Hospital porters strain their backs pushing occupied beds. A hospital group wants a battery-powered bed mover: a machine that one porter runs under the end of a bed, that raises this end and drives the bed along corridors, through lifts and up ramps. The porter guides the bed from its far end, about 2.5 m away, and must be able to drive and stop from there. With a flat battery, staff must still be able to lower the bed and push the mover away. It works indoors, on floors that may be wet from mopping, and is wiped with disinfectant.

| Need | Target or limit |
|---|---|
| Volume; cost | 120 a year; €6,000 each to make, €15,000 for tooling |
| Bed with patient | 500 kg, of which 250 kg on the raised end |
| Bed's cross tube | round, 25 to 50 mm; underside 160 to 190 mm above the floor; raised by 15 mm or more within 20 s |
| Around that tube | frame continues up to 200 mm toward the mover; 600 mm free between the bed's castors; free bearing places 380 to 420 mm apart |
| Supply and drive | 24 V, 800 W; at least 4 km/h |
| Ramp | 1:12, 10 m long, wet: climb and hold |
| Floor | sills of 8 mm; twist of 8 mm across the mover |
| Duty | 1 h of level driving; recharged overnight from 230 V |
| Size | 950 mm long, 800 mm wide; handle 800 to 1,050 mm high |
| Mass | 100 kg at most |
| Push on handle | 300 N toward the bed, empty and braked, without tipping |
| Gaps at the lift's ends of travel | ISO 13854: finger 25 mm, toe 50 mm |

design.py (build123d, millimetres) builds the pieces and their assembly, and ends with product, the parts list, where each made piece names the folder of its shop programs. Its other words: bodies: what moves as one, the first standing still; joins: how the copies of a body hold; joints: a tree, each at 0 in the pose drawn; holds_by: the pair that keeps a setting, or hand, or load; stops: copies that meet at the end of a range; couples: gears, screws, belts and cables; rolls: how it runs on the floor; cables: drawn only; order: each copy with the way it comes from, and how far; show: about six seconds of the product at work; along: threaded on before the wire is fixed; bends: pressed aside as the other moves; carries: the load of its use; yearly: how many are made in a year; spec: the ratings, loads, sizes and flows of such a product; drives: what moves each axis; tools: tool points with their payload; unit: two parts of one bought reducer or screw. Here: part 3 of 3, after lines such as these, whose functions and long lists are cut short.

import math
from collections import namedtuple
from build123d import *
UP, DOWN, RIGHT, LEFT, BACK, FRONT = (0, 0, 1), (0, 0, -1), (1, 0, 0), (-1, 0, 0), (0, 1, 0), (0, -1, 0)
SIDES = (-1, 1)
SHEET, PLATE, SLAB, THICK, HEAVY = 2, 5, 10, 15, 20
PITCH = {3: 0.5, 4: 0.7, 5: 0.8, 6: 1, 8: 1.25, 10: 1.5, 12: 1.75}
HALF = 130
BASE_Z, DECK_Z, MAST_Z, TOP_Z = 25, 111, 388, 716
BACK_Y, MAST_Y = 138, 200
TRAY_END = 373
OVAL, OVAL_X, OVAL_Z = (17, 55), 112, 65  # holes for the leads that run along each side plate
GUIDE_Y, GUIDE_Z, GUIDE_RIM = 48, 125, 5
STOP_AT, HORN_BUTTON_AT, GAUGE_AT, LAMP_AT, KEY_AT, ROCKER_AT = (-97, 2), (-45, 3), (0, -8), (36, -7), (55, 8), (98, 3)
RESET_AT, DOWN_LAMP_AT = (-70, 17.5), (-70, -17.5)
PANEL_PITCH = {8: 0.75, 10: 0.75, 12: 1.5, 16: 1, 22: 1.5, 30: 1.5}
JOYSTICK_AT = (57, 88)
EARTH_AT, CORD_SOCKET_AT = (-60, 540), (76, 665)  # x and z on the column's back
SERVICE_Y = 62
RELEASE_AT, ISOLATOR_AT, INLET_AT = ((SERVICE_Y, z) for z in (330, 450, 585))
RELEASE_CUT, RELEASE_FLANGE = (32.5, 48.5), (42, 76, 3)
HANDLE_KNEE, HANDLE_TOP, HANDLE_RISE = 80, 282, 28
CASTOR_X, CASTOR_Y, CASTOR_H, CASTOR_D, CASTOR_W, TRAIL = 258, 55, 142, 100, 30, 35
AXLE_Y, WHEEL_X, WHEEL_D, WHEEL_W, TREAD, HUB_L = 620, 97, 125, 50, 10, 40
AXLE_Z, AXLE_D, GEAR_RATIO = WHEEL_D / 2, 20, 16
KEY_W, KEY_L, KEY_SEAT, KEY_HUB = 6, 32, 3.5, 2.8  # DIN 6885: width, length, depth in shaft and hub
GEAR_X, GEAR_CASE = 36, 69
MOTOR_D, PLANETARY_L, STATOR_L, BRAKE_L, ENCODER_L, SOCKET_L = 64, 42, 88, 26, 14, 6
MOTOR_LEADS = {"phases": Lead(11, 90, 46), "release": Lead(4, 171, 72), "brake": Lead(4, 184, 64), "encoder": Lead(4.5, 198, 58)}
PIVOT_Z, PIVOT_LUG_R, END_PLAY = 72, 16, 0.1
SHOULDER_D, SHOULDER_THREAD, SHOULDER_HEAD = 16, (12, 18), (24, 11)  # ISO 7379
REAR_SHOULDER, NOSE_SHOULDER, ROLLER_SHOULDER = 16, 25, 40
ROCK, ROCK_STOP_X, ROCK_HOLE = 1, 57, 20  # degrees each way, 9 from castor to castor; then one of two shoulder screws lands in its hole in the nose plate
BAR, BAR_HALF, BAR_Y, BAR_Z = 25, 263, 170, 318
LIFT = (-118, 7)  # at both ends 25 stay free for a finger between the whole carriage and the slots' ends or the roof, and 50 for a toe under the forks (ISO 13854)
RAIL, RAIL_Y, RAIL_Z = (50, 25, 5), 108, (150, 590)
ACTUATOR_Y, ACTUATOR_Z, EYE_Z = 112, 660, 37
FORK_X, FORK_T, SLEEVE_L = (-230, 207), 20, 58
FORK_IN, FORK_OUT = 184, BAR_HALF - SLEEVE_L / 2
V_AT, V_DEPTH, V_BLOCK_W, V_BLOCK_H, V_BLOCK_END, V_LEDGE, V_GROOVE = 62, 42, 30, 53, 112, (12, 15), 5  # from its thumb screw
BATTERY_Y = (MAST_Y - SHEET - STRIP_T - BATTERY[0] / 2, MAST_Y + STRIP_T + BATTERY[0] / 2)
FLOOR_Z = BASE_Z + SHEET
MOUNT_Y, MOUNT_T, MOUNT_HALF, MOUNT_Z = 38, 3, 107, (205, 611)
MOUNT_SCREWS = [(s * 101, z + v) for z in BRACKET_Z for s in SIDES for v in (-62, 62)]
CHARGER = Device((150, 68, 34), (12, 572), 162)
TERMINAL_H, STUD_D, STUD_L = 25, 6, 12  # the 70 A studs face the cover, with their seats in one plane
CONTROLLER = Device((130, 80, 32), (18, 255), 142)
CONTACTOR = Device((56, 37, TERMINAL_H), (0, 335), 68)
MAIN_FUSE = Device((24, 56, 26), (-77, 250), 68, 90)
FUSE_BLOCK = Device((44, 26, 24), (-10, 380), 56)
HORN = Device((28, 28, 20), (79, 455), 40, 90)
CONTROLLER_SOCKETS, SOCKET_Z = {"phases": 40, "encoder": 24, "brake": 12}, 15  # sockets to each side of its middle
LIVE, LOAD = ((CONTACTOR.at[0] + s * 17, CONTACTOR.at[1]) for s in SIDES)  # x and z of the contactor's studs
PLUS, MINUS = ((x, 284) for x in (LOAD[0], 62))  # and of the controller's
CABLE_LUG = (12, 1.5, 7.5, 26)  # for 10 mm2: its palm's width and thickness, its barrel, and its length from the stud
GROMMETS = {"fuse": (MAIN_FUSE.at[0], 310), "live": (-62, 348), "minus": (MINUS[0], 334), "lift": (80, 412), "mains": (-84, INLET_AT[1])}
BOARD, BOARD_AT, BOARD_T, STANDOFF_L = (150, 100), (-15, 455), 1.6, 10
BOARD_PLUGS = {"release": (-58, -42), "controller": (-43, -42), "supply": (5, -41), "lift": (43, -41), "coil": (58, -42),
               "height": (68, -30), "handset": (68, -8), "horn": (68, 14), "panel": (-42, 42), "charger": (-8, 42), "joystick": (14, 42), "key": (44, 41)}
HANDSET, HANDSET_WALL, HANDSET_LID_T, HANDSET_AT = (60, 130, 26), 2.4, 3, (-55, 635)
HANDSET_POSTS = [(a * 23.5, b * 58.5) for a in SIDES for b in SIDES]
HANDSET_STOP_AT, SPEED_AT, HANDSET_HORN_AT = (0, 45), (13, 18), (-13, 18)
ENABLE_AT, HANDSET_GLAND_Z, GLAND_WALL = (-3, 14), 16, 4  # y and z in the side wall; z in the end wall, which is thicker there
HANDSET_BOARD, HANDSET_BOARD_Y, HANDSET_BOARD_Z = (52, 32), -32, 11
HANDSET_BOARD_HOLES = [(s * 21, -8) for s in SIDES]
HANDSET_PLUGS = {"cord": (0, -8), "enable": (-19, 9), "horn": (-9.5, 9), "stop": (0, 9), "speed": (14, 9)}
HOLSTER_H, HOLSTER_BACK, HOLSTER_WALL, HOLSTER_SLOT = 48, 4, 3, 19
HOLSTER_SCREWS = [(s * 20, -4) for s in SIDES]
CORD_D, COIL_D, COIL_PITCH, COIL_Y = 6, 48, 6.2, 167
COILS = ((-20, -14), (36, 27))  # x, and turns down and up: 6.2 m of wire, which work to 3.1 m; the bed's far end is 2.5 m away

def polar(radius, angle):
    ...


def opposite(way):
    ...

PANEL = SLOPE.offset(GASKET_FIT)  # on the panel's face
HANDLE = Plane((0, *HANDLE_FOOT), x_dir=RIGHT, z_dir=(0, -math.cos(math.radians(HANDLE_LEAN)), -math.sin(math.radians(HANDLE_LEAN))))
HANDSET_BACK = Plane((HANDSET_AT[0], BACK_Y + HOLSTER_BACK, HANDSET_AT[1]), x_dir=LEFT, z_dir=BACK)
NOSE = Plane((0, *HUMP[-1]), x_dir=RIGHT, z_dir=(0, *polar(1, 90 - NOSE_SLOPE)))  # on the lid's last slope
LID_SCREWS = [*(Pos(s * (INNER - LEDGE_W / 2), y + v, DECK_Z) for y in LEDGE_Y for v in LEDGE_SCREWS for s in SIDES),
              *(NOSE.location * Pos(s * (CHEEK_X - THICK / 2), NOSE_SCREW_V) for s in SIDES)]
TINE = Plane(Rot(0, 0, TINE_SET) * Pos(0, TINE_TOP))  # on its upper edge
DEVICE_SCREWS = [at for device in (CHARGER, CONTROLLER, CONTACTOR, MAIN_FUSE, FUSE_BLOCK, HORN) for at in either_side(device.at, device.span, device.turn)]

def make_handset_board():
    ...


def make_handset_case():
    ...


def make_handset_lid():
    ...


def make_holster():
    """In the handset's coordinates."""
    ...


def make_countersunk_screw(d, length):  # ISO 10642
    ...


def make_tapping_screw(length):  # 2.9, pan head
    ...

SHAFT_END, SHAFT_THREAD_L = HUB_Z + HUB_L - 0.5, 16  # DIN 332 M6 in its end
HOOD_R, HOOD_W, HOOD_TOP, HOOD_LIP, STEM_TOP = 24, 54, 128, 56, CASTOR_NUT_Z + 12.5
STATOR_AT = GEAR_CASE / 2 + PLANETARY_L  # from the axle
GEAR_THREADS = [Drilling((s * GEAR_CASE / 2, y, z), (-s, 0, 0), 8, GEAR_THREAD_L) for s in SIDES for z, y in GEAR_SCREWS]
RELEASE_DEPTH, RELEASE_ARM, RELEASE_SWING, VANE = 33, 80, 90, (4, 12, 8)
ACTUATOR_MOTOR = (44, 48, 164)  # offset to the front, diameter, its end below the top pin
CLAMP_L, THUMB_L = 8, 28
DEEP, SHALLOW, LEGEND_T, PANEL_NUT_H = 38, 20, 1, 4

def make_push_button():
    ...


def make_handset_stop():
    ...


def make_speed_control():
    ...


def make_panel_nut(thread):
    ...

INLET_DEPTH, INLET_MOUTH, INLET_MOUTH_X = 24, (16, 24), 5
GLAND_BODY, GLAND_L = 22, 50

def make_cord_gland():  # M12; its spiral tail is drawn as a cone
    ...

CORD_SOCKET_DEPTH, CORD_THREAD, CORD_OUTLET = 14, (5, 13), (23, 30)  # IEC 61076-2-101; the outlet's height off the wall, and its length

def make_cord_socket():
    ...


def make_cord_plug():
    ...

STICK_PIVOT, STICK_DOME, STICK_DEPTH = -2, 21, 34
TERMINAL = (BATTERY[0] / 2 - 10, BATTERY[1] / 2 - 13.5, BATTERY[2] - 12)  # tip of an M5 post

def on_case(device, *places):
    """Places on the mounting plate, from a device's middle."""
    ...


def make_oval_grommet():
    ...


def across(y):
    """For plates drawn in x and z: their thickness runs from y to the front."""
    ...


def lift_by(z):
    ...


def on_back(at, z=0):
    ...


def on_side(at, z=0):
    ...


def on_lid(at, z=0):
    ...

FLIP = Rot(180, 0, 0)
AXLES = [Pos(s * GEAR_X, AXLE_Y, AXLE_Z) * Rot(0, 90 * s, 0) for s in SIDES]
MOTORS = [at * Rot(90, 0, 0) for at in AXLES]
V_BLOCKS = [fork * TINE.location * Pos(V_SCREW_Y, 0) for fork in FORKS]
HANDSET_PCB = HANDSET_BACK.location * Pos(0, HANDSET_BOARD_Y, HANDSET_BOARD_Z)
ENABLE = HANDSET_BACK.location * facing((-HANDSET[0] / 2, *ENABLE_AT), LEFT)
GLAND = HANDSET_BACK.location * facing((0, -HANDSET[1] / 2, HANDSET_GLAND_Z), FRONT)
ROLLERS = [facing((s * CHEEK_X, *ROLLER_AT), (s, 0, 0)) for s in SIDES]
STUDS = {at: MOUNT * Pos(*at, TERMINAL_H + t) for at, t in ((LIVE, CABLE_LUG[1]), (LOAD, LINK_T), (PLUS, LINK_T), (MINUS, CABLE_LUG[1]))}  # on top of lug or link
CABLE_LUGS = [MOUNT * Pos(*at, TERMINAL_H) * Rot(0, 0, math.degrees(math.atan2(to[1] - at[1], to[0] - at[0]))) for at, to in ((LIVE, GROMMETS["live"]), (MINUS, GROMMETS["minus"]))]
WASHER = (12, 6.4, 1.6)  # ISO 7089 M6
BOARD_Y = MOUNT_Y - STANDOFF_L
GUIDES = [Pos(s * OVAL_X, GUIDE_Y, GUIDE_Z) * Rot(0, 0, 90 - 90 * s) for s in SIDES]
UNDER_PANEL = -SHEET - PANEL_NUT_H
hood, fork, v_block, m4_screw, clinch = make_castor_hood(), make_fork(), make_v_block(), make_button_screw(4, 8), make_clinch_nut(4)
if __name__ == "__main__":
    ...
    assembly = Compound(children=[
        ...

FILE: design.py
        *[at * make_oval_grommet() for at in (*GUIDES, *(across(y) * Pos(s * OVAL_X, OVAL_Z) for y in (MAST_Y, TRAY_END) for s in SIDES))],  # Oval grommet

        HANDSET_BACK.location * make_holster(),  # Holster-1
        *[HANDSET_BACK.location * Pos(*at) * make_countersunk_screw(4, 8) for at in HOLSTER_SCREWS],  # Holster screw
        *[HANDSET_BACK.location * Pos(*at, -HOLSTER_BACK - SHEET) * FLIP * clinch for at in HOLSTER_SCREWS],  # Holster clinch nut
        HANDSET_BACK.location * make_handset_case(),  # Handset case-1
        on_lid((0, 0), -HANDSET_LID_T) * make_handset_lid(),  # Handset lid-1
        *[on_lid(at) * make_tapping_screw(9.5) for at in HANDSET_POSTS],  # Handset screw
        HANDSET_PCB * make_handset_board(),  # Handset board-1
        *[HANDSET_PCB * Pos(*at, BOARD_T) * make_tapping_screw(9.5) for at in HANDSET_BOARD_HOLES],  # Handset board screw
        on_lid(HANDSET_STOP_AT) * make_handset_stop(),  # Handset stop-1
        on_lid(SPEED_AT) * make_speed_control(),  # Speed control-1
        on_lid(SPEED_AT, -HANDSET_LID_T - PANEL_NUT_H) * make_panel_nut(10),  # Speed control nut-1
        ENABLE * make_push_button(),  # Enable button-1
        ENABLE * lift_by(-HANDSET_WALL - PANEL_NUT_H) * make_panel_nut(16),  # Enable button nut-1
        GLAND * make_cord_gland(),  # Cord gland-1
        GLAND * lift_by(-GLAND_WALL - PANEL_NUT_H) * make_panel_nut(12),  # Gland nut-1
        on_back(CORD_SOCKET_AT) * make_cord_socket(),  # Cord socket-1
        on_back(CORD_SOCKET_AT, UNDER_PANEL) * make_panel_nut(16),  # Socket nut-1
        on_back(CORD_SOCKET_AT) * make_cord_plug(),  # Cord plug-1
    ])


# ---------------------------------------------------------------- wiring

def cable(d, colour, *way, bend=3.05):
    """A lead along corner points, bent on so many diameters; a point is (x, y, z) on the frame, (x, y, z, radius), or (body, (x, y, z))."""
    way = [p if isinstance(p[0], str) else ("frame", p) for p in way]
    points = [Vector(*p[:3]) for _, p in way]
    runs = [(b - a).normalized() for a, b in zip(points, points[1:])]
    stations = [(way[0][0], points[0], runs[0])]
    for (body, corner), point, before, after in zip(way[1:], points[1:], runs, runs[1:]):
        reach = (corner[3] if len(corner) > 3 else bend * d) * math.tan(math.radians(before.get_angle(after)) / 2)
        stations += [(body, point - before * reach, before), (body, point + after * reach, after)]
    stations.append((way[-1][0], points[-1], runs[-1]))
    return {"d": d, "finish": f"{colour} rubber", "through": [[body, [round(v, 2) for v in at], [round(v, 3) for v in run]] for body, at, run in stations]}


def behind_panel(at, depth, shift=0):
    """The last two points of a lead to the tail of a panel device."""
    return [tuple(PANEL.from_local_coords((at[0] + shift, at[1], -depth - more))) for more in (10, 0)]


def plug(name, shift=0, y=9, pin=0):
    """The first two points of a lead from a plug on the control board; it starts so far up its pin."""
    x, z = (a + b for a, b in zip(BOARD_AT, BOARD_PLUGS[name]))
    return [(x + shift, BOARD_Y - BOARD_T - pin, z), (x + shift, y, z)]


def beside(points, index=-1, **change):
    """A point of a run, with some of x, y and z changed."""
    return tuple(change.get(axis, value) for axis, value in zip("xyz", points[index]))


def run(start, *moves):
    """Corner points from start on; a move changes some of x, y and z."""
    points = list(start)
    for move in moves:
        points.append(beside(points, **move))
    return points


def on_device(device, x, z, y=MOUNT_Y - MOUNT_T - SOCKET_Z):
    """A terminal on a device's rim; x and z run from -1 to 1 across its case."""
    return device.at[0] + x * device.size[0] / 2, y, device.at[1] + z * device.size[1] / 2


def in_grommet(name, x=0, z=0):
    return dict(x=GROMMETS[name][0] + x, z=GROMMETS[name][1] + z)


POWER_D, MAINS_D, FEED_D, WIRE_D, SIGNAL_D = 6.2, 6.4, 3.2, 2.2, 1.4  # 10 mm2, 3 x 0.75 mm2, 1.5 mm2, 0.5 mm2, 0.25 mm2
POSTS = {(s, end): (s * (TERMINAL[1] + 5), y + end * (TERMINAL[0] - 1), z + TERMINAL[2]) for s in SIDES for end, y, z in zip(SIDES, BATTERY_Y, (BASE_Z, FLOOR_Z))}
BATTERY_LANE = 85
FRONT_Y = MOUNT_Y - MOUNT_T - SOCKET_Z
LIVE_LUG, MINUS_LUG = (tuple((at * Pos(CABLE_LUG[3], 0, CABLE_LUG[2] / 2)).position) for at in CABLE_LUGS)  # the ends of their barrels
ISOLATOR_END, INLET_END, RELEASE_END = ((depth - HALF, *at) for depth, at in ((DEEP, ISOLATOR_AT), (INLET_DEPTH, INLET_AT), (RELEASE_DEPTH, RELEASE_AT)))
RELEASE_FOOT = RELEASE_AT[1] - (RELEASE_CUT[1] - 0.5) / 2
ACTUATOR_END = (0, ACTUATOR_Y - ACTUATOR_MOTOR[0], ACTUATOR_Z - ACTUATOR_MOTOR[2])


def off(point, x=0, y=0, z=0):
    return point[0] + x, point[1] + y, point[2] + z


def at_stud(stud, angle):
    """Where the ring tag of a thin lead leaves the washer; the tags aren't drawn."""
    return tuple((STUDS[stud] * Pos(*polar(WASHER[0] / 2, angle), WASHER[2])).position)


def up_the_side(s, lane):
    """The corner at which a lead that runs along a side plate turns up into its guide."""
    return s * OVAL_X, GUIDE_Y + lane - OVAL_Z, lane


def from_rear_battery(s):
    return run([POSTS[s, 1]], dict(x=s * OVAL_X), dict(y=BATTERY_Y[1], z=BATTERY_LANE))


def from_motor(s, name):
    lead = MOTOR_LEADS[name]
    socket = (s * (GEAR_X + MOTOR_D / 2 + SOCKET_L), AXLE_Y - lead.socket, AXLE_Z)
    down = [dict(x=s * OVAL_X), dict(y=socket[1] - 60, z=lead.lane)] if name == "phases" else [dict(x=s * OVAL_X, z=lead.lane)]
    socket, corner, *rest = run([socket], *down)
    return [("cradle", socket), ("cradle", corner), *rest, up_the_side(s, lead.lane)]


def motor_lead(s, name, colour):
    """Under the mounting plate's edge to the controller."""
    x, top = CONTROLLER.at[0] + s * CONTROLLER_SOCKETS[name], CONTROLLER.at[1] - CONTROLLER.size[1] / 2 - SOCKET_L
    inward = [dict(z=158), dict(x=x, y=FRONT_Y, z=178)] if name == "phases" else [dict(z=150), dict(x=x, z=165), dict(y=FRONT_Y, z=190)]
    return cable(MOTOR_LEADS[name].d, colour, *run(from_motor(s, name), *inward, dict(z=top)))


def bowden(s):
    over = [dict(z=190), dict(x=10 - OVAL_X, z=260)] * (s > 0)
    return cable(MOTOR_LEADS["release"].d, "black", *run(from_motor(s, "release"), *over, dict(z=RELEASE_FOOT)), bend=8)

PANEL_PINS = [(RESET_AT, -4), (DOWN_LAMP_AT, -1.5), (DOWN_LAMP_AT, 1.5), (RESET_AT, 4), *((at, shift) for at in (HORN_BUTTON_AT, GAUGE_AT, LAMP_AT) for shift in (-2.5, 2.5)),
              *((ROCKER_AT, shift) for shift in (-5, 0, 5))]  # one wire to each contact of the 13-way JST XH plug


def panel_wire(k, at, shift):
    """The loom runs as a ribbon up the left side and along the lip."""
    tail, lane = behind_panel(at, SHALLOW, 0.8 * shift), 1.5 * k
    way = run(plug("panel", 2.5 * (k - len(PANEL_PINS) // 2)), dict(z=507 + lane), dict(x=-97 + lane), dict(z=630 - lane), dict(x=tail[0][0]), dict(z=640), dict(y=tail[0][1]))
    return cable(SIGNAL_D, ("red", "black", "white")[k % 3], *way, *tail)


def in_handset(*points):
    return [("handset", tuple(HANDSET_BACK.from_local_coords(p))) for p in points]


def handset_wires(name, end, count):
    x, y = HANDSET_PLUGS[name]
    for shift in (2.5 * (k - (count - 1) / 2) for k in range(count)):
        way = [(x + shift, y + HANDSET_BOARD_Y, HANDSET_BOARD_Z + BOARD_T), (x + shift, y + HANDSET_BOARD_Y, 19), (end[0] + 0.6 * shift, end[1], 19)]
        yield cable(SIGNAL_D, "grey", *in_handset(*way))


def handset_cord():
    """Seven cores of 0.34 mm2; it hangs in a loop between the handset's gland and its own plug, and is changed from outside."""
    z, radius = HANDSET_AT[1] - HANDSET[1] / 2 - GLAND_L - 20, COIL_D / 2
    way = in_handset((0, HANDSET_BOARD_Y + HANDSET_PLUGS["cord"][1] - 3, HANDSET_GLAND_Z), (0, z - HANDSET_AT[1], HANDSET_GLAND_Z))
    way.append((COILS[0][0] - 15, COIL_Y + radius, z))
    for middle, turns in COILS:
        for k in range(4 * abs(turns)):
            x, y = polar(radius * math.sqrt(2), 45 - 90 * k)
            z += math.copysign(COIL_PITCH / 4, turns)
            way.append((middle + x, COIL_Y + y, z, radius - 0.5))
    outlet = CORD_SOCKET_AT[1] - CORD_OUTLET[1]
    return cable(CORD_D, "black", *way, *run([(CORD_SOCKET_AT[0], COIL_Y + radius, z)], dict(y=BACK_Y + CORD_OUTLET[0], z=outlet - 15), dict(z=outlet)))


# Rails
#   24 V traction: two 12 V 22 Ah batteries in series, 70 A fuse, isolator, 100 A contactor, on 10 mm2; 10 A on the level, 40 A on a ramp, limited to 70 A.
#   24 V lift: the contactor's load stud, 10 A fuse beside it, the control board, on 1.5 mm2; 7 A.
#   24 V key: the contactor's live stud, 3 A fuse beside it, key switch, control board, on 0.5 mm2; a 0.5 A resettable fuse there feeds lamps, gauge, horn, relays and logic.
#   24 V stop loop: key switch, panel stop, the release lever's switch, handset stop and the board's latching relay, all in series; 1.4 A.
#     It alone feeds the contactor's coil, the controller's enable, both brake coils and the lift's relays and gate driver: any break stops every drive, and the brakes fall in.
#     The relay holds by its own contact and by the watchdog, and only Reset pulls it in again. The board reads the loop on both sides of it.
#     Reset also precharges the controller through 47 ohms; a bus that doesn't bleed down while the relay is out means a welded contactor, and Reset is refused.
#   230 V: capped C14 inlet with a T2A fuse to the sealed charger, high in the column, 0.6 A, earthed to the frame; 28.8 V 4 A through a 7.5 A fuse to the live stud.
# Loads
#   each traction motor (3 x 4 mm2, 20 A, 50 A peak), brake coil (0.5 A) and encoder: one channel of the traction controller, on leads along the side plates that give 2 to the cradle
#   lift actuator: a transistor on the board, which cuts off at 7 A, and two relays that reverse it at rest; its potentiometer works the Down lamp and keeps to creeping speed until the bed is up
#   speed control: 0.5 to 2.8 V between end resistors, so that a broken core reads as a fault; its centre-off switch lies in series with the enable button
#   joystick, handset, panel switches and charger interlock: board inputs; horn and Down lamp: transistors on the board
CABLES = [
    cable(POWER_D, "black", *run(from_rear_battery(1), dict(y=150), dict(x=POSTS[1, -1][0] + 19.5, y=110, z=POSTS[1, -1][2]), dict(y=POSTS[1, -1][1])), POSTS[1, -1]),
    cable(POWER_D, "red", *run([off(POSTS[-1, -1], x=5, z=5)], dict(z=106), dict(y=15, z=135)), on_device(MAIN_FUSE, 0, -1, 15)),
    cable(POWER_D, "red", *run([on_device(MAIN_FUSE, 0, 1, 15)], in_grommet("fuse"), dict(y=SERVICE_Y - 4), dict(z=375), dict(x=ISOLATOR_END[0] - 4, z=410), dict(z=ISOLATOR_AT[1] - 10))),
    cable(POWER_D, "red", *run([off(ISOLATOR_END, y=5)], dict(x=GROMMETS["live"][0]), in_grommet("live"), dict(y=LIVE_LUG[1])), LIVE_LUG),
    cable(POWER_D, "black", *run([*from_rear_battery(-1), up_the_side(-1, BATTERY_LANE)], dict(z=185), in_grommet("minus"), dict(y=MINUS_LUG[1])), MINUS_LUG),
    *[motor_lead(s, name, colour) for s in SIDES for name, colour in (("phases", "orange"), ("brake", "black"), ("encoder", "grey"))],
    *[bowden(s) for s in SIDES],
    cable(MAINS_D, "black", *run([INLET_END], in_grommet("mains"), dict(y=FRONT_Y - 2), dict(x=CHARGER.at[0] - CHARGER.size[0] / 2))),
    cable(2.6, "green", *run([off(INLET_END, y=9, z=-6)], dict(x=EARTH_AT[0]), dict(y=110, z=EARTH_AT[1]), dict(y=BACK_Y - SHEET - 3))),
    cable(2.6, "red", *run([on_device(CHARGER, 0.9, -1, 28)], dict(z=526), dict(x=97), dict(z=FUSE_BLOCK.at[1] + 6)), on_device(FUSE_BLOCK, 1, 0.45, 28)),
    cable(2.6, "black", *run([on_device(CHARGER, 0.9, -1)], dict(z=526), dict(x=99), dict(z=315), dict(y=6, z=MINUS[1])), at_stud(MINUS, 0)),
    cable(3, "grey", *run(plug("charger", y=12), dict(z=CHARGER.at[1] - CHARGER.size[1] / 2))),
    *[cable(FEED_D, "red", *run([at_stud(stud, 90)], dict(x=x, y=-2, z=FUSE_BLOCK.at[1] - 5), dict(y=MOUNT_Y - MOUNT_T - FUSE_BLOCK.size[2]))) for stud, x in ((LIVE, -22), (LOAD, 6))],
    cable(FEED_D, "red", *run(plug("supply", -2.5, 15), dict(z=FUSE_BLOCK.at[1] + FUSE_BLOCK.size[1] / 2))),
    cable(FEED_D, "black", *run(plug("supply", 2.5, 5, pin=8), dict(x=32, z=385), dict(x=40, z=MINUS[1])), at_stud(MINUS, 180)),
    cable(WIRE_D, "red", *run([on_device(FUSE_BLOCK, 1, -0.45, 28)], dict(x=103), dict(z=620), dict(x=KEY_AT[0] + 6, y=72, z=632)), *behind_panel(KEY_AT, DEEP, 6)),
    cable(WIRE_D, "red", *run(plug("key", -2.5, 14), dict(z=524), dict(x=98), dict(z=620), dict(x=KEY_AT[0], y=62, z=632)), *behind_panel(KEY_AT, DEEP)),
    cable(WIRE_D, "red", *run(behind_panel(KEY_AT, DEEP, -6)[::-1], dict(x=30, y=70, z=651), dict(x=-70)), *behind_panel(STOP_AT, DEEP - LEGEND_T, 5)),
    cable(WIRE_D, "red", *run(plug("key", 2.5, 14), dict(z=518), dict(x=104), dict(z=590), dict(x=90, y=26, z=615), dict(x=-85), dict(x=-102, y=62, z=634)),
          *behind_panel(STOP_AT, DEEP - LEGEND_T, -5)),
    cable(3, "grey", *run([off(RELEASE_END, y=-12, z=GROMMETS["live"][1] - RELEASE_AT[1])], in_grommet("live", -5.5), dict(y=9)), *plug("release")[::-1]),
    cable(3.5, "grey", *run(plug("coil", y=15), dict(z=CONTACTOR.at[1])), on_device(CONTACTOR, 1, 0, 15)),
    cable(4, "grey", *run(plug("controller"), dict(x=-62, y=2, z=375), dict(z=330), dict(y=15, z=CONTROLLER.at[1] + 26)), on_device(CONTROLLER, -1, 0.65, 15)),
    cable(4, "grey", *run(plug("joystick"), dict(z=532), dict(x=92), dict(z=570), dict(y=16, z=600), dict(z=628), dict(x=JOYSTICK_AT[0] + 8, y=JOYSTICK_AT[1], z=645), dict(z=TOP_Z - STICK_DEPTH))),
    *[panel_wire(k, *pin) for k, pin in enumerate(PANEL_PINS)],
    cable(3, "grey", *run(plug("horn", y=5), dict(x=HORN.at[0] - 5, z=HORN.at[1] + 6), dict(y=MOUNT_Y - MOUNT_T - HORN.size[2]))),
    cable(5, "black", *run([ACTUATOR_END], dict(z=425), in_grommet("lift", 1, -4.7), dict(y=0)), *plug("lift", y=0, pin=11)[::-1]),
    cable(3, "grey", *run([off(ACTUATOR_END, x=10, y=-10)], dict(z=450), in_grommet("lift", -5.5, 1), dict(y=14)), *plug("height", y=14)[::-1]),
    cable(5, "black", *run([(CORD_SOCKET_AT[0], BACK_Y - CORD_SOCKET_DEPTH, CORD_SOCKET_AT[1])], dict(y=106), dict(z=GROMMETS["lift"][1] + 3.4),
                           dict(y=72, **in_grommet("lift", 2.5, 3.4)), dict(y=6)), *plug("handset", y=6)[::-1]),
    handset_cord(),
    *handset_wires("enable", (-17, ENABLE_AT[0] - 6), 2), *handset_wires("horn", (HANDSET_HORN_AT[0] + 5.5, HANDSET_HORN_AT[1] - 5.5), 2),
    *handset_wires("stop", (0, HANDSET_STOP_AT[1] - 7.9), 2), *handset_wires("speed", (SPEED_AT[0], SPEED_AT[1] - 4), 5),
]


# ---------------------------------------------------------------- the product

def each(name, count=2):
    return [f"{name}-{k + 1}" for k in range(count)]


def one(*names):
    return [f"{name}-1" for name in names]


def made(material, finish, *names):
    return {name: {"folder": name.lower().replace(" ", "_"), "material": material, "finish": finish} for name in names}


def bought(what, *names, **more):
    return {name: {"bought": what, **more} for name in names}


def thread(male, d, pitch, start, end, at=(0, 0)):
    return {"male": male, "d": d, "pitch": pitch, "from": [*at, start], "to": [*at, end]}


def panel_part(name, what, d, finish, grams):
    return bought(f"{what}, IP65 with panel seal", name, finish=finish, grams=grams, threads=[thread(True, d, PANEL_PITCH[d], 0, -14)])


def panel_nut(name, d):
    return bought(f"panel nut M{d}x{PANEL_PITCH[d]}", name, finish="black plastic", grams=2, threads=[thread(False, d, PANEL_PITCH[d], 0, PANEL_NUT_H)])


def shoulder_screw(length, *names):
    d, reach = SHOULDER_THREAD
    return bought(f"shoulder screw ISO 7379 {SHOULDER_D}x{length} M{d}", *names, finish="blackened steel", material="bolt steel 23MnB4", threads=[thread(True, d, PITCH[d], 0, -reach)])


def stud_threads(device, *places):
    return [thread(True, STUD_D, PITCH[STUD_D], TERMINAL_H + STUD_L, TERMINAL_H, at) for at in on_case(device, *places)]


def joined(kind, first, others):
    return [[first, other, kind] for other in others]


def paired(kind, firsts, seconds):
    return [[a, b, kind] for a, b in zip(firsts, seconds, strict=True)]


def put(copies, way=None, travel=40):
    return {"put": [copies] if isinstance(copies, str) else copies, **({"from": list(way), "travel": travel} if way else {})}


def group(name, way, travel, *steps):
    return [{"group": name, "steps": list(steps)}, put(f"@{name}", way, travel)]


def hinge(name, on, moves, at, axis, **more):
    return {"name": name, "type": "hinge", "on": on, "moves": moves, "at": list(at), "axis": list(axis), **more}


def slide(name, on, moves, at, axis, low, high, **more):
    return {"name": name, "type": "slide", "on": on, "moves": moves, "at": list(at), "axis": list(axis), "range": [low, high], **more}


S235, S355, C45, STAINLESS = "mild steel S235", "structural steel S355", "steel C45", "stainless steel 304"
GREY = "#c6cbc8 paint"
GEARMOTOR = "brushless planetary geared motor 64 mm with a right-angle gearbox, 24 V 400 W 3000 rpm, 16:1, 3 kN on its shaft, IP65, with encoder and 2 N m spring-applied brake with cable release"
ACTUATOR = "linear actuator 24 V 7 A, 6 kN push and pull, 125 mm stroke, self-locking, with end switches, potentiometer and hand crank socket, IP65"
CASTOR, RELEASE = "hooded medical swivel castor 100 mm, M12 stem, 100 kg", "latching brake release lever for two Bowden cables, with a normally closed switch 24 V 3 A"
WHEEL, JOYSTICK = "polyurethane drive wheel 125 x 50, 20 mm keyed bore, 300 kg", "two-axis Hall joystick 3.3 V, spring centred, with enable button, IP65"
CASE_THREADS = [{"male": False, "d": hole.d, "pitch": PITCH[hole.d], "from": list(hole.at), "to": list(Vector(hole.at) + Vector(hole.along) * hole.depth)} for hole in GEAR_THREADS]
PANEL_OUT, PANEL_IN = tuple(PANEL.z_dir), tuple(-PANEL.z_dir)
HANDLE_UP, TINE_UP = tuple(HANDLE.y_dir), (0, *tuple(TINE.y_dir)[:2])
HANDS = ("left", "right")
SIDE_PLATES = one("Service plate", "Side plate")
SIDE_FITTINGS = [[f"{name}-{k}" for name in ("Foot plate", "Cover tab", "Lift rail", "Lid ledge", "Cable guide", "Handle pad")] + [f"Lid ledge-{k + 2}"] for k in (1, 2)]
BRACKET_NUTS = {k: each("Bracket clinch nut", 2 * k)[-2:] + [f"Cover clinch nut-{k}"] * (k <= 2) for k in (1, 2, 3, 4)}
CROSS_MEMBERS = one("Actuator beam", "Lift housing", "Battery tray", "Bulkhead", "Nose plate", "Toe bar", "Column shell")
MOTOR_PIECES = ("Gearhead case", "Gearhead output", "Motor stator", "Motor rotor", "Motor brake", "Motor encoder")


def side_frame(k, inward):
    brackets = [step for n in (k, k + 2) for step in group(f"bracket {n}", inward, 40, put(f"Side bracket-{n}"), put(BRACKET_NUTS[n], BACK, 10))]
    return {"group": f"side {k}", "steps": [put(SIDE_PLATES[k - 1]), *brackets, *(put(copy, inward) for copy in SIDE_FITTINGS[k - 1])]}


def drive_steps(k, outward, key_way):
    return [*group(f"drive {k}", DOWN, 130, put([f"{name}-{k}" for name in MOTOR_PIECES]), put(each("Motor dowel", 2 * k)[-2:], UP), put(f"Wheel key-{k}", key_way),
                   put([f"Wheel centre-{k}", f"Tyre-{k}"], outward, 60), put(f"Axle washer-{k}", outward), put(f"Axle screw-{k}", outward)),
            put(each("Motor screw", 4 * k)[-4:], UP)]


def fork_steps(k, way):
    return [put(f"@fork {k}", way, 120), put(f"Clamp knob-{k}", UP), put(f"V block-{k}", TINE_UP), put(f"Thumb screw-{k}", TINE_UP), put(f"End cap-{k}", way), put(f"End cap screw-{k}", way)]


def by_way_of(copies, *moves):
    return {"put": [copies] if isinstance(copies, str) else copies, "path": [list(move) for move in moves]}


ORDER = [
    side_frame(1, RIGHT), put("@side 1"),
    *group("beam", RIGHT, 40, put("Actuator beam-1"), put("Actuator lug-1", DOWN)), put("Lift housing-1", RIGHT),
    *group("tray", RIGHT, 40, put("Battery tray-1"), put(each("Battery fence", 4)[2:], UP)), put("Bulkhead-1", RIGHT),
    *group("nose", RIGHT, 40, put("Nose plate-1"), put(each("Roller cheek"), BACK)), put("Toe bar-1", RIGHT),
    *group("shell", RIGHT, 40, put("Column shell-1"), put(each("Panel clinch nut", 6), PANEL_IN, 10), put(each("Holster clinch nut"), FRONT), put("Earth stud-1", BACK)),
    side_frame(2, LEFT), put("@side 2", RIGHT, 80),
    *group("handle", HANDLE_UP, 130, put("Handle-1"), put(each("Saddle washer"), RIGHT), put(each("Saddle washer", 4)[2:], LEFT), put(each("Handle plug"), opposite(HANDLE_UP), 70)),
    put(each("Handle screw"), LEFT, 50), put(each("Handle screw", 4)[2:], RIGHT, 50),
    put("Pivot bush-1", BACK), put("Pivot bush-2", FRONT),
    *group("cradle", DOWN, 130, put("Drive plate-1"), put(one("Rear lug", "Nose lug"), DOWN), *drive_steps(1, LEFT, UP), *drive_steps(2, RIGHT, DOWN)),
    put(each("Pivot shim"), DOWN, 70), put("Rear pivot screw-1", FRONT, 50), put(["Nose pivot screw-1", *each("Rock stop")], BACK, 50),
    put(each("Nose roller"), DOWN, 70), put("Roller screw-1", LEFT, 70), put("Roller screw-2", RIGHT, 70),
    *(put(f"Slot brush-{k}", way, 10) for k, way in enumerate((RIGHT, RIGHT, LEFT, LEFT), 1)),
    # the clamps hang slack on their screws until the crossbar is in
    *group("carriage", DOWN, 600, put("Carriage bridge-1"), put("Carriage lug-1", FRONT), put("Carriage plate-1", LEFT), put("Carriage plate-2", RIGHT),
           put(each("Slide pin"), LEFT), put(each("Slide pin", 4)[2:], RIGHT), put(each("Slide shim"), LEFT), put(each("Slide shim", 4)[2:], RIGHT),
           put(each("Slide block"), LEFT), put(each("Slide block", 4)[2:], RIGHT), put(each("Clamp screw", 4), FRONT, 60), put(each("Crossbar clamp"), BACK)),
    put("Crossbar-1", RIGHT, 420), put("Crossbar screw-1", FRONT), put("Fork stop-1", LEFT, 170), put("Fork stop-2", RIGHT, 170),
    put(each("Oval grommet"), UP, 15), put(each("Oval grommet", 6)[2:], BACK, 15), put("Cord socket-1", BACK), put("Socket nut-1", FRONT, 20),
    by_way_of(one("Lift actuator", "Actuator rod"), (0, -30, 0), (0, 0, -35), (0, -120, 0)), put(each("Clevis pin"), RIGHT), put(each("Clevis clip"), FRONT, 20),
    put(one("Isolator", "Mains inlet", "Crank plug"), LEFT, 50), put(one("Release housing", "Release lever"), LEFT, 50), put("Large panel nut-3", RIGHT),
    put([*each("Release screw", 4), *each("Inlet screw")], LEFT), put("Inlet cap-1", LEFT), put("Earth washer-1", FRONT), put("Earth tag-1", FRONT), put("Earth nut-1", FRONT),
    put(one("Joystick base", "Joystick knob", "Joystick button"), UP), put("Joystick nut-1", DOWN),
    *group("outrigger", DOWN, 160, put("Outrigger-1"), put([*each("Battery fence"), *each("Castor boss")], UP),
           *(put([f"Castor {part}-{k}" for part in ("stem", "hood", "wheel")], DOWN) for k in (1, 2)),
           put(each("Castor nut"), UP), put(each("Nut cap"), UP)),
    put(each("Outrigger screw", 4), DOWN),
    *(put(f"Battery strip-{k}", way, 10) for k, way in enumerate((LEFT, FRONT, RIGHT, FRONT, RIGHT, BACK, LEFT), 2)), put("Battery-1", FRONT, 210),
    {"group": "battery clamp", "steps": [put("Battery clamp-1"), put("Battery pad-1", DOWN), put("Battery strip-1", BACK)]},
    by_way_of("@battery clamp", (0, 0, 10), (0, -150, 0)), put(each("Battery clamp screw"), UP),
    *group("electrics", FRONT, 60, put("Mounting plate-1"), put([*each("Standoff", 4), *each("Device clinch nut", len(DEVICE_SCREWS))], BACK), put(each("Grommet", len(GROMMETS)), FRONT, 15),
           put(one("Charger", "Traction controller", "Contactor", "Main fuse", "Control fuse", "Horn"), FRONT), put(each("Device screw", len(DEVICE_SCREWS)), FRONT),
           put(["Main link-1", *each("Cable lug")], FRONT), put(each("Terminal washer", len(STUDS)), FRONT), put(each("Terminal nut", len(STUDS)), FRONT),
           put("Control board-1", FRONT), put(each("Board screw", 4), FRONT)),
    put(each("Plate screw", len(MOUNT_SCREWS)), FRONT),
    put("Panel gasket-1", PANEL_OUT),
    *group("panel", PANEL_OUT, 60, put("Control panel-1"), put("Cover seal-1", BACK, 10), put("Stop legend-1", PANEL_OUT),
           put(one("Stop button", "Key switch", "Reset button", "Down lamp", "Power lamp", "Battery gauge", "Lift rocker", "Horn button"), PANEL_OUT, 50),
           put([*each("Large panel nut"), "Button nut-1", *each("Small panel nut", 3)], PANEL_IN)),
    put(each("Panel screw", 6), PANEL_OUT),
    put("Battery-2", UP, 100), *group("lid", UP, 40, put("Deck lid-1"), put("Battery pad-2", DOWN)),
    put(each("Lid screw", len(LID_SCREWS))[:-2], UP), put(each("Lid screw", len(LID_SCREWS))[-2:], NOSE.z_dir),
    by_way_of("Front cover-1", (0, 0, -10), (0, -40, 0)), put(each("Cover screw", 4), FRONT),
    *({"group": f"fork {k}", "steps": [put(f"Fork-{k}"), put(f"Fork sleeve-{k}", UP)]} for k in (1, 2)), *fork_steps(1, LEFT), *fork_steps(2, RIGHT),
    put("Holster-1", BACK), put(each("Holster screw"), BACK),
    *group("handset", UP, 80, put("Handset case-1"), put("Cord gland-1", DOWN), by_way_of("Gland nut-1", (0, 0, 8), (0, 30, 0)),
           put("Enable button-1", RIGHT), by_way_of("Enable button nut-1", (-20, 0, 0), (0, 30, 0)), put("Handset board-1", BACK), put(each("Handset board screw"), BACK),
           *group("handset lid", BACK, 40, put("Handset lid-1"), put(["Handset stop-1", "Speed control-1", "Horn button-2"], BACK),
                  put(["Button nut-2", "Button nut-3", "Speed control nut-1"], FRONT)),
           put(each("Handset screw", 4), BACK)),
    put("Cord plug-1", BACK),
]

product = {
    "name": "Hospital bed mover",
    "yearly": 120,
    "pieces": {
        **made(S355, GREY, "Side plate", "Service plate", "Drive plate", "Rear lug", "Nose lug"),
        **made(S235, GREY, "Column shell", "Lift housing", "Battery tray", "Battery fence", "Nose plate", "Lid ledge", "Lift rail", "Foot plate",
               "Cover tab", "Side bracket", "Actuator beam", "Actuator lug", "Cable guide", "Handle pad", "Battery clamp", "Bulkhead", "Roller cheek", "Toe bar"),
        **made(S355, "#9aa49f paint", "Outrigger"),  # the cold-forming grade S355MC, which bends on one thickness
        **made(S235, "#9aa49f paint", "Castor boss"),
        **made("ABS", "#dcdcd3 plastic", "Front cover"),
        **made("aluminium 5052-H32", "#d9d8dc paint", "Control panel"),
        **made("aluminium 5052-H32", "aluminium", "Mounting plate"),
        **made(STAINLESS, "stainless steel", "Deck lid"),
        **made(STAINLESS, "chrome", "Handle", "Handle plug"),  # mirror polished, not plated
        **made("foam", "black foam", "Battery pad", "Battery strip", "Panel gasket", "Cover seal"),
        **made("copper", "tin", "Main link"),
        **made("alloy steel 42CrMo4", "blackened steel", "Crossbar"),
        **made(C45, "blackened steel", "Clevis pin"),
        **made("free-cutting steel 11SMnPb30", "blackened steel", "Axle washer"),
        **made("PA6", "white plastic", "Slide block"),
        **made("PA12", "dark grey plastic", "Holster", "Handset case", "Handset lid"),
        **made("PA12", "black plastic", "Fork stop"),
        **made(S355, "black paint", "Carriage bridge", "Carriage plate", "Carriage lug"),
        **made(S355, "zinc steel", "Crossbar clamp"),
        **made(S235, "black paint", "End cap"),
        **made(S355, "chrome", "Fork", "Fork sleeve"),
        **made("acetal (POM)", "black plastic", "V block"),
        **made("FR4", "green", "Control board", "Handset board"),

        **bought("ISO7380 M3x6", "Board screw", finish="stainless steel"),
        **bought("ISO7380 M3x8", "Panel screw", "Inlet screw", finish="stainless steel"),
        **bought("ISO7380 M4x8", "Cover screw", "Plate screw", "Device screw", "Release screw", finish="stainless steel"),
        **bought("ISO7380 M4x10", "Lid screw", finish="stainless steel"),
        **bought("ISO7380 M5x10", "Battery clamp screw"),
        **bought("ISO10642 M4x8", "Holster screw"),
        **bought("ISO10642 M5x16", "End cap screw", finish="blackened steel"),
        **bought("ISO10642 M6x20", "Axle screw"),
        **bought("ISO10642 M8x20", "Outrigger screw"),
        **bought("ISO4762 M5x30", "Crossbar screw"),
        **bought("ISO4762 M8x25", "Motor screw"),
        **bought("ISO4762 M8x35", "Handle screw", finish="stainless steel"),
        **bought("ISO4762 M10x55", "Clamp screw"),
        **bought("TAPPING 2.9x9.5", "Handset screw", "Handset board screw"),
        **bought("CLINCH M3", "Panel clinch nut"),
        **bought("CLINCH M4", "Bracket clinch nut", "Cover clinch nut", "Device clinch nut", "Holster clinch nut"),
        **bought("STUD M4x10", "Earth stud"),
        **bought("ISO4032 M4", "Earth nut"),
        **bought("ISO4032 M6", "Terminal nut"),
        **bought("ISO7089 M6", "Terminal washer"),
        **bought("ISO4032 M12", "Castor nut"),
        **bought("ISO2338 6x16", "Motor dowel"),
        **bought("ISO2338 16x30", "Slide pin"),
        **bought("DIN6799 8", "Clevis clip"),
        **bought("STANDOFF M3x10", "Standoff"),
        **shoulder_screw(REAR_SHOULDER, "Rear pivot screw"), **shoulder_screw(NOSE_SHOULDER, "Nose pivot screw", "Rock stop"), **shoulder_screw(ROLLER_SHOULDER, "Roller screw"),
        **bought("flanged plain bush ISO 3547 16x18x12, PTFE lined", "Pivot bush", finish="bronze", material="phosphor bronze"),
        **bought("polyamide roller 60 x 32, 16 mm plain bore, 150 kg", "Nose roller", finish="white plastic", material="PA6"),
        **bought("self-adhesive strip brush, 16 mm black nylon bristles", "Slot brush", finish="black plastic", material="PA6", flexible=True),
        **bought("tinned copper cable lug 10 mm2, M6", "Cable lug", finish="tin", material="copper"),
        **bought("cable gland M12 with spiral bend protection, IP68", "Cord gland", finish="black plastic", grams=8, threads=[thread(True, 12, PANEL_PITCH[12], 0, -8)]),
        **bought("M12 panel socket, 8 poles, 2 A, IP67, with leads", "Cord socket", finish="chrome", grams=20,
                 threads=[thread(True, 16, PANEL_PITCH[16], 0, -CORD_SOCKET_DEPTH), thread(True, 12, 1, *CORD_THREAD[::-1])]),
        **bought("M12 angled plug, 8 poles, 2 A, IP67, moulded on the coiled cord", "Cord plug", finish="black plastic", grams=18, threads=[thread(False, 12, 1, *CORD_THREAD)]),
        **bought("shim ring DIN 988 16x22x1", "Slide shim", "Pivot shim", finish="steel", material=S235),
        **bought("stainless saddle washer M8 for 25 mm tube", "Saddle washer", finish="stainless steel", material=STAINLESS),
        **bought(f"parallel key DIN 6885 A {KEY_W}x{KEY_W}x{KEY_L}", "Wheel key", finish="steel", material=C45),
        **bought(WHEEL, "Wheel centre", finish="dark grey paint", material="cast iron", grams=1350),
        **bought(WHEEL, "Tyre", finish="#c98a2b plastic", material="TPU", grams=210),
        **bought(CASTOR, "Castor stem", finish=GREY, grams=140, threads=[thread(True, 12, PITCH[12], CASTOR_H, STEM_TOP)]),
        **bought(CASTOR, "Castor hood", finish="#d3d5c8 plastic", grams=260),
        **bought(CASTOR, "Castor wheel", finish="black rubber", grams=240),
        **bought("nut cap for M12", "Nut cap", finish="#e2e2de plastic", material="HDPE"),
        **bought(GEARMOTOR, "Gearhead case", finish="aluminium", grams=1350, threads=CASE_THREADS),
        **bought(GEARMOTOR, "Gearhead output", finish="steel", grams=600, threads=[thread(False, 6, PITCH[6], SHAFT_END, SHAFT_END - SHAFT_THREAD_L)]),
        **bought(GEARMOTOR, "Motor stator", finish="black paint", grams=1050),
        **bought(GEARMOTOR, "Motor rotor", finish="steel", grams=450),
        **bought(GEARMOTOR, "Motor brake", finish="zinc steel", grams=420),
        **bought(GEARMOTOR, "Motor encoder", finish="black plastic", grams=60),
        **bought(RELEASE, "Release housing", finish="black plastic", grams=110),
        **bought(RELEASE, "Release lever", finish="#e0c018 paint", grams=45),
        **bought(ACTUATOR, "Lift actuator", finish="#9b9fa3 paint", grams=1900),
        **bought(ACTUATOR, "Actuator rod", finish="stainless steel", grams=420),
        **bought("knob screw M5x8 with nylon tip", "Clamp knob", finish="black plastic", grams=7, threads=[thread(True, 5, PITCH[5], 0, -CLAMP_L)]),
        **bought("steel thumb screw M8x28", "Thumb screw", finish="chrome", grams=32, threads=[thread(True, 8, PITCH[8], 0, -THUMB_L)]),
        **bought("sealed lead battery 12 V 22 Ah, M5 terminals", "Battery", finish="dark grey plastic", grams=6400),
        **bought("automatic battery charger 230 V to 24 V 4 A, potted, IP65, with drive interlock", "Charger", finish="black paint", grams=700),
        **bought("fuse holder with a 70 A strip fuse", "Main fuse", finish="black plastic", grams=45),
        **bought("three-way blade fuse block with 3 A, 7.5 A and 10 A fuses", "Control fuse", finish="black plastic", grams=30),
        **bought("two-channel brushless traction controller 24 V 2 x 50 A, regenerative, with enable input and brake outputs", "Traction controller", finish="aluminium", grams=620,
                 threads=stud_threads(CONTROLLER, PLUS, MINUS)),
        **bought("main contactor 100 A, 24 V coil with suppressor", "Contactor", finish="black plastic", grams=210, threads=stud_threads(CONTACTOR, LIVE, LOAD)),
        **bought("electronic horn 24 V 1 W", "Horn", finish="black plastic", grams=20),
        **bought("rubber grommet for a 20 mm hole", "Grommet", finish="black rubber", material="rubber"),
        **bought("oval rubber grommet for a 17 x 55 hole", "Oval grommet", finish="black rubber", material="rubber"),
        **bought("rubber blanking grommet for a 12 mm hole", "Crank plug", finish="black rubber", material="rubber"),
        **bought("rubber splash cap for a C14 inlet", "Inlet cap", finish="black rubber", material="rubber"),
        **bought("toothed lock washer DIN 6797 M4", "Earth washer", finish="zinc steel", material="spring steel"),
        **bought("earth ring terminal M4", "Earth tag", finish="brass", material="brass C260"),
        **bought("flanged mains inlet IEC 60320 C14, 250 V, with T2A fuse", "Mains inlet", finish="black plastic", grams=16),
        **bought("snap-in battery gauge 24 V, IP65 with panel seal", "Battery gauge", finish="black plastic", grams=15),
        **bought("snap-in rocker switch 22 x 30, (on)-off-(on), IP65 with panel seal", "Lift rocker", finish="black plastic", grams=14),
        **bought("yellow legend plate for a 22 mm stop button", "Stop legend", finish="#e0c018 plastic", grams=2),
        **bought(JOYSTICK, "Joystick base", finish="black plastic", grams=70, threads=[thread(True, 30, PANEL_PITCH[30], 0, -14)]),
        **bought(JOYSTICK, "Joystick knob", finish="black plastic", grams=35),
        **bought(JOYSTICK, "Joystick button", finish="#62c0ea plastic", grams=2),
        **panel_part("Stop button", "emergency stop switch 22 mm, latching, normally closed, 24 V 3 A", 22, "#d8202c plastic", 45),
        **panel_part("Key switch", "key switch 22 mm, 24 V 3 A", 22, "chrome", 60),
        **panel_part("Isolator", "battery isolator switch 22 mm, 24 V 100 A", 22, "#c0281e plastic", 70),
        **panel_part("Horn button", "push button switch 16 mm", 16, "black plastic", 8),
        **panel_part("Enable button", "push button switch 16 mm", 16, "black plastic", 8),
        **panel_part("Handset stop", "emergency stop switch 16 mm, latching, normally closed, 24 V 3 A", 16, "#d8202c plastic", 14),
        **panel_part("Speed control", "potentiometer 10 k, spring centred, with centre-off switch and thumb knob", 10, "black plastic", 14),
        **panel_part("Reset button", "push button switch 8 mm, 24 V 1 A", 8, "black plastic", 4),
        **panel_part("Down lamp", "indicator lamp 8 mm, 24 V", 8, "chrome", 4),
        **panel_part("Power lamp", "red indicator lamp 8 mm, 24 V", 8, "#e8808c plastic", 4),
        **panel_nut("Large panel nut", 22), **panel_nut("Button nut", 16), **panel_nut("Small panel nut", 8),
        **panel_nut("Joystick nut", 30), **panel_nut("Speed control nut", 10), **panel_nut("Enable button nut", 16), **panel_nut("Gland nut", 12), **panel_nut("Socket nut", 16),
    },
    "bodies": {
        "frame": [],
        "cradle": [*one("Drive plate", "Rear lug", "Nose lug", "Rear pivot screw", "Nose pivot screw"), *each("Rock stop"), *each("Pivot shim"), *each("Motor dowel", 4), *each("Motor screw", 8),
                   *(copy for name in ("Gearhead case", "Motor stator", "Motor brake", "Motor encoder") for copy in each(name))],
        **{f"{hand} roller": [f"Nose roller-{k}"] for k, hand in enumerate(HANDS, 1)},
        **{f"{hand} wheel": [f"{name}-{k}" for name in ("Gearhead output", "Wheel key", "Wheel centre", "Tyre", "Axle washer", "Axle screw")] for k, hand in enumerate(HANDS, 1)},
        **{f"{hand} rotor": [f"Motor rotor-{k}"] for k, hand in enumerate(HANDS, 1)},
        "release lever": one("Release lever"),
        "carriage": [*one("Carriage bridge", "Carriage lug", "Actuator rod", "Crossbar", "Crossbar screw"), *each("Carriage plate"), *each("Crossbar clamp"), *each("Clamp screw", 4),
                     *each("Slide pin", 4), *each("Slide shim", 4), *each("Slide block", 4), *each("Fork stop"), *each("End cap"), *each("End cap screw"), "Clevis pin-2", "Clevis clip-2"],
        **{f"{hand} fork": [f"{name}-{k}" for name in ("Fork", "Fork sleeve", "Clamp knob", "V block", "Thumb screw")] for k, hand in enumerate(HANDS, 1)},
        **{f"{hand} hood": [f"Castor hood-{k}"] for k, hand in enumerate(HANDS, 1)},
        **{f"{hand} castor": [f"Castor wheel-{k}"] for k, hand in enumerate(HANDS, 1)},
        "joystick": one("Joystick knob", "Joystick button"),
        "handset": [*one("Handset case", "Handset lid", "Handset board", "Handset stop", "Speed control", "Speed control nut", "Enable button", "Enable button nut"),
                    *each("Handset screw", 4), *each("Handset board screw"), "Horn button-2", "Button nut-2", "Button nut-3", "Cord gland-1", "Gland nut-1"],
    },
    "joins": [
        # MIG fillets and stitches, and a closed seam along the shell's top and lip; the frame is powder coated as one.
        # The screws of gearmotors, pivots, rollers, wheels, crossbar, handle and castors get threadlocker
        *(join for k in (1, 2) for join in joined("weld", SIDE_PLATES[k - 1], [*SIDE_FITTINGS[k - 1], f"Side bracket-{k}", f"Side bracket-{k + 2}", *CROSS_MEMBERS])),
        ["Actuator beam-1", "Actuator lug-1", "weld"], *joined("weld", "Drive plate-1", one("Rear lug", "Nose lug")), *joined("weld", "Nose plate-1", each("Roller cheek")),
        *paired("weld", 2 * ["Outrigger-1"] + 2 * ["Battery tray-1"], each("Battery fence", 4)), *joined("weld", "Outrigger-1", each("Castor boss")),
        *joined("weld", "Carriage bridge-1", ["Carriage lug-1", *each("Carriage plate")]), *paired("weld", each("Fork"), each("Fork sleeve")),
        *paired("weld", sorted(2 * each("Carriage plate")), each("Slide pin", 4)),
        *joined("weld", "Handle-1", each("Saddle washer", 4)),  # TIG tacks, before it is polished
        *paired("press", sorted(2 * each("Gearhead case")), each("Motor dowel", 4)),
        *paired("press", each("Slide pin", 4), each("Slide block", 4)), *paired("press", each("Castor nut"), each("Nut cap")), ["Mains inlet-1", "Inlet cap-1", "press"],
        *joined("press", "Mounting plate-1", [*each("Standoff", 4), *each("Device clinch nut", len(DEVICE_SCREWS))]),
        *joined("press", "Column shell-1", [*each("Panel clinch nut", 6), *each("Holster clinch nut"), "Earth stud-1"]),
        *(join for k, nuts in BRACKET_NUTS.items() for join in joined("press", f"Side bracket-{k}", nuts)),
        *paired("press", one("Bulkhead", "Nose plate"), each("Pivot bush")),
        *joined("snap", "Control panel-1", one("Battery gauge", "Lift rocker")),
        *paired("glue", one("Battery clamp", "Deck lid"), each("Battery pad")), ["Control panel-1", "Cover seal-1", "glue"],
        *paired("glue", [plate for plate in SIDE_PLATES for _ in SIDES], each("Slot brush", 4)), *joined("glue", "Crossbar-1", each("Fork stop")),
        *paired("glue", ["Battery clamp-1", "Battery fence-2", "Lift housing-1", "Battery fence-1", "Battery tray-1", "Battery fence-3", "Lift housing-1", "Battery fence-4"],
                each("Battery strip", 8)),
    ],
    "joints": [
        hinge("cradle", "frame", "cradle", (0, AXLE_Y, PIVOT_Z), BACK, range=[-ROCK, ROCK], holds_by="load"),
        *(hinge(f"{hand} roller", "frame", f"{hand} roller", at.position, LEFT) for hand, at in zip(HANDS, ROLLERS)),
        *(hinge(f"{hand} wheel", "cradle", f"{hand} wheel", at.position, LEFT) for hand, at in zip(HANDS, AXLES)),
        *(hinge(f"{hand} rotor", "cradle", f"{hand} rotor", (at * lift_by(STATOR_AT)).position, FRONT) for hand, at in zip(HANDS, MOTORS)),
        hinge("brake release", "frame", "release lever", on_side(RELEASE_AT).position, RIGHT, range=[0, RELEASE_SWING], holds_by=one("Release housing", "Release lever")),
        slide("lift", "frame", "carriage", (0, RAIL_Y, BAR_Z), UP, *LIFT),
        *(slide(f"{hand} fork", "carriage", f"{hand} fork", (x, BAR_Y, BAR_Z), (s, 0, 0), FORK_IN - abs(x), FORK_OUT - abs(x), holds_by=[f"Clamp knob-{k}", "Crossbar-1"])
          for k, (hand, s, x) in enumerate(zip(HANDS, SIDES, FORK_X), 1)),
        *(hinge(f"{hand} swivel", "frame", f"{hand} hood", (s * CASTOR_X, CASTOR_Y, HOOD_TOP), UP) for hand, s in zip(HANDS, SIDES)),
        *(hinge(f"{hand} castor", f"{hand} hood", f"{hand} castor", (s * CASTOR_X, CASTOR_Y + TRAIL, CASTOR_D / 2), LEFT) for hand, s in zip(HANDS, SIDES)),
        {"name": "joystick", "type": "ball", "on": "frame", "moves": "joystick", "at": [*JOYSTICK_AT, TOP_Z + STICK_PIVOT], "axis": list(UP),
         "range": [-12, 12], "holds_by": one("Joystick base", "Joystick knob")},
        slide("handset", "frame", "handset", HANDSET_BACK.origin, UP, 0, 60, loose=True),
    ],
    "bends": [[f"Slot brush-{k}", parter] for k in (1, 2, 3, 4) for parter in (f"Fork stop-{(k + 1) // 2}", "Crossbar-1")],
    "stops": [
        *({"joint": "cradle", "at": s * ROCK, "between": [f"Rock stop-{k}", "Nose plate-1"]} for k, s in enumerate(SIDES, 1)),
        *({"joint": "brake release", "at": end, "between": one("Release lever", "Release housing")} for end in (0, RELEASE_SWING)),
        *({"joint": "lift", "at": end, "between": one("Actuator rod", "Lift actuator")} for end in LIFT),
        *({"joint": f"{hand} fork", "at": end - abs(x), "between": [f"Fork sleeve-{k}", f"{stop}-{k}"]}
          for k, (hand, x) in enumerate(zip(HANDS, FORK_X), 1) for end, stop in ((FORK_IN, "Fork stop"), (FORK_OUT, "End cap"))),
    ],
    "couples": [{"follows": f"{hand} rotor", "drive": f"{hand} wheel", "ratio": s * GEAR_RATIO, "between": [f"Motor rotor-{k}", f"Gearhead output-{k}"], "unit": True}
                for k, (hand, s) in enumerate(zip(HANDS, SIDES), 1)],
    "rolls": {"along": list(BACK),
              "wheels": [[f"{hand} {joint}", f"{copy}-{k}"] for k, hand in enumerate(HANDS, 1) for joint, copy in (("wheel", "Tyre"), ("castor", "Castor wheel"))]},

    "drives": [
        # 1.27 N m x 16 x 0.9 each; 3000 rpm gives 4.4 km/h. The motors give 580 N without rest and 1470 N at peak; the brakes' 1020 N are more than wet tyres pass on.
        # Peak pull at the bed's tube tips it by 370 N m, against 540 that its weight and the bed's hold it down with.
        # The joystick steers by the wheels' speeds only while the forks are down. With a bed up both wheels pull with equal torque,
        # and the porter steers by swinging the bed's far end: 100 N at 2 m swivel its castors from rest
        *({"joint": f"{hand} wheel", "by": [f"Motor stator-{k}", f"Motor rotor-{k}"], "rated": 18, "peak": 46, "speed": 1125, "brake": True} for k, hand in enumerate(HANDS, 1)),
        {"joint": "lift", "by": one("Lift actuator", "Actuator rod"), "rated": 6000, "peak": 6000, "speed": 8, "brake": True},
    ],
    "tools": [{"on": f"V block-{k}", "at": list((at * Pos(V_AT, V_BLOCK_H - V_DEPTH + 10)).position), "payload_kg": 125} for k, at in enumerate(V_BLOCKS, 1)],
    "carries": [{"on": each("V block"), "newtons": 2450}],
    "cables": CABLES,
    "order": ORDER,
    "show": [
        {"move": {"lift": LIFT[0]}, "seconds": 1},
        {"move": {"right fork": -17, "left fork": -40}, "seconds": 0.6},
        {"move": {"roll": 400}, "seconds": 1.4},
        {"move": {"lift": LIFT[1]}, "seconds": 1.4},
        {"move": {"roll": -400}, "seconds": 2},
    ],
    "spec": {"grams": 90000,
             "volts": 24, "watts": 800, "size": [591, 821, 910],
             "loads": [{"on": "Handle-1", "newtons": 300, "way": list(BACK), "at": list(HANDLE.from_local_coords((0, HANDLE_TOP)))}]},
}
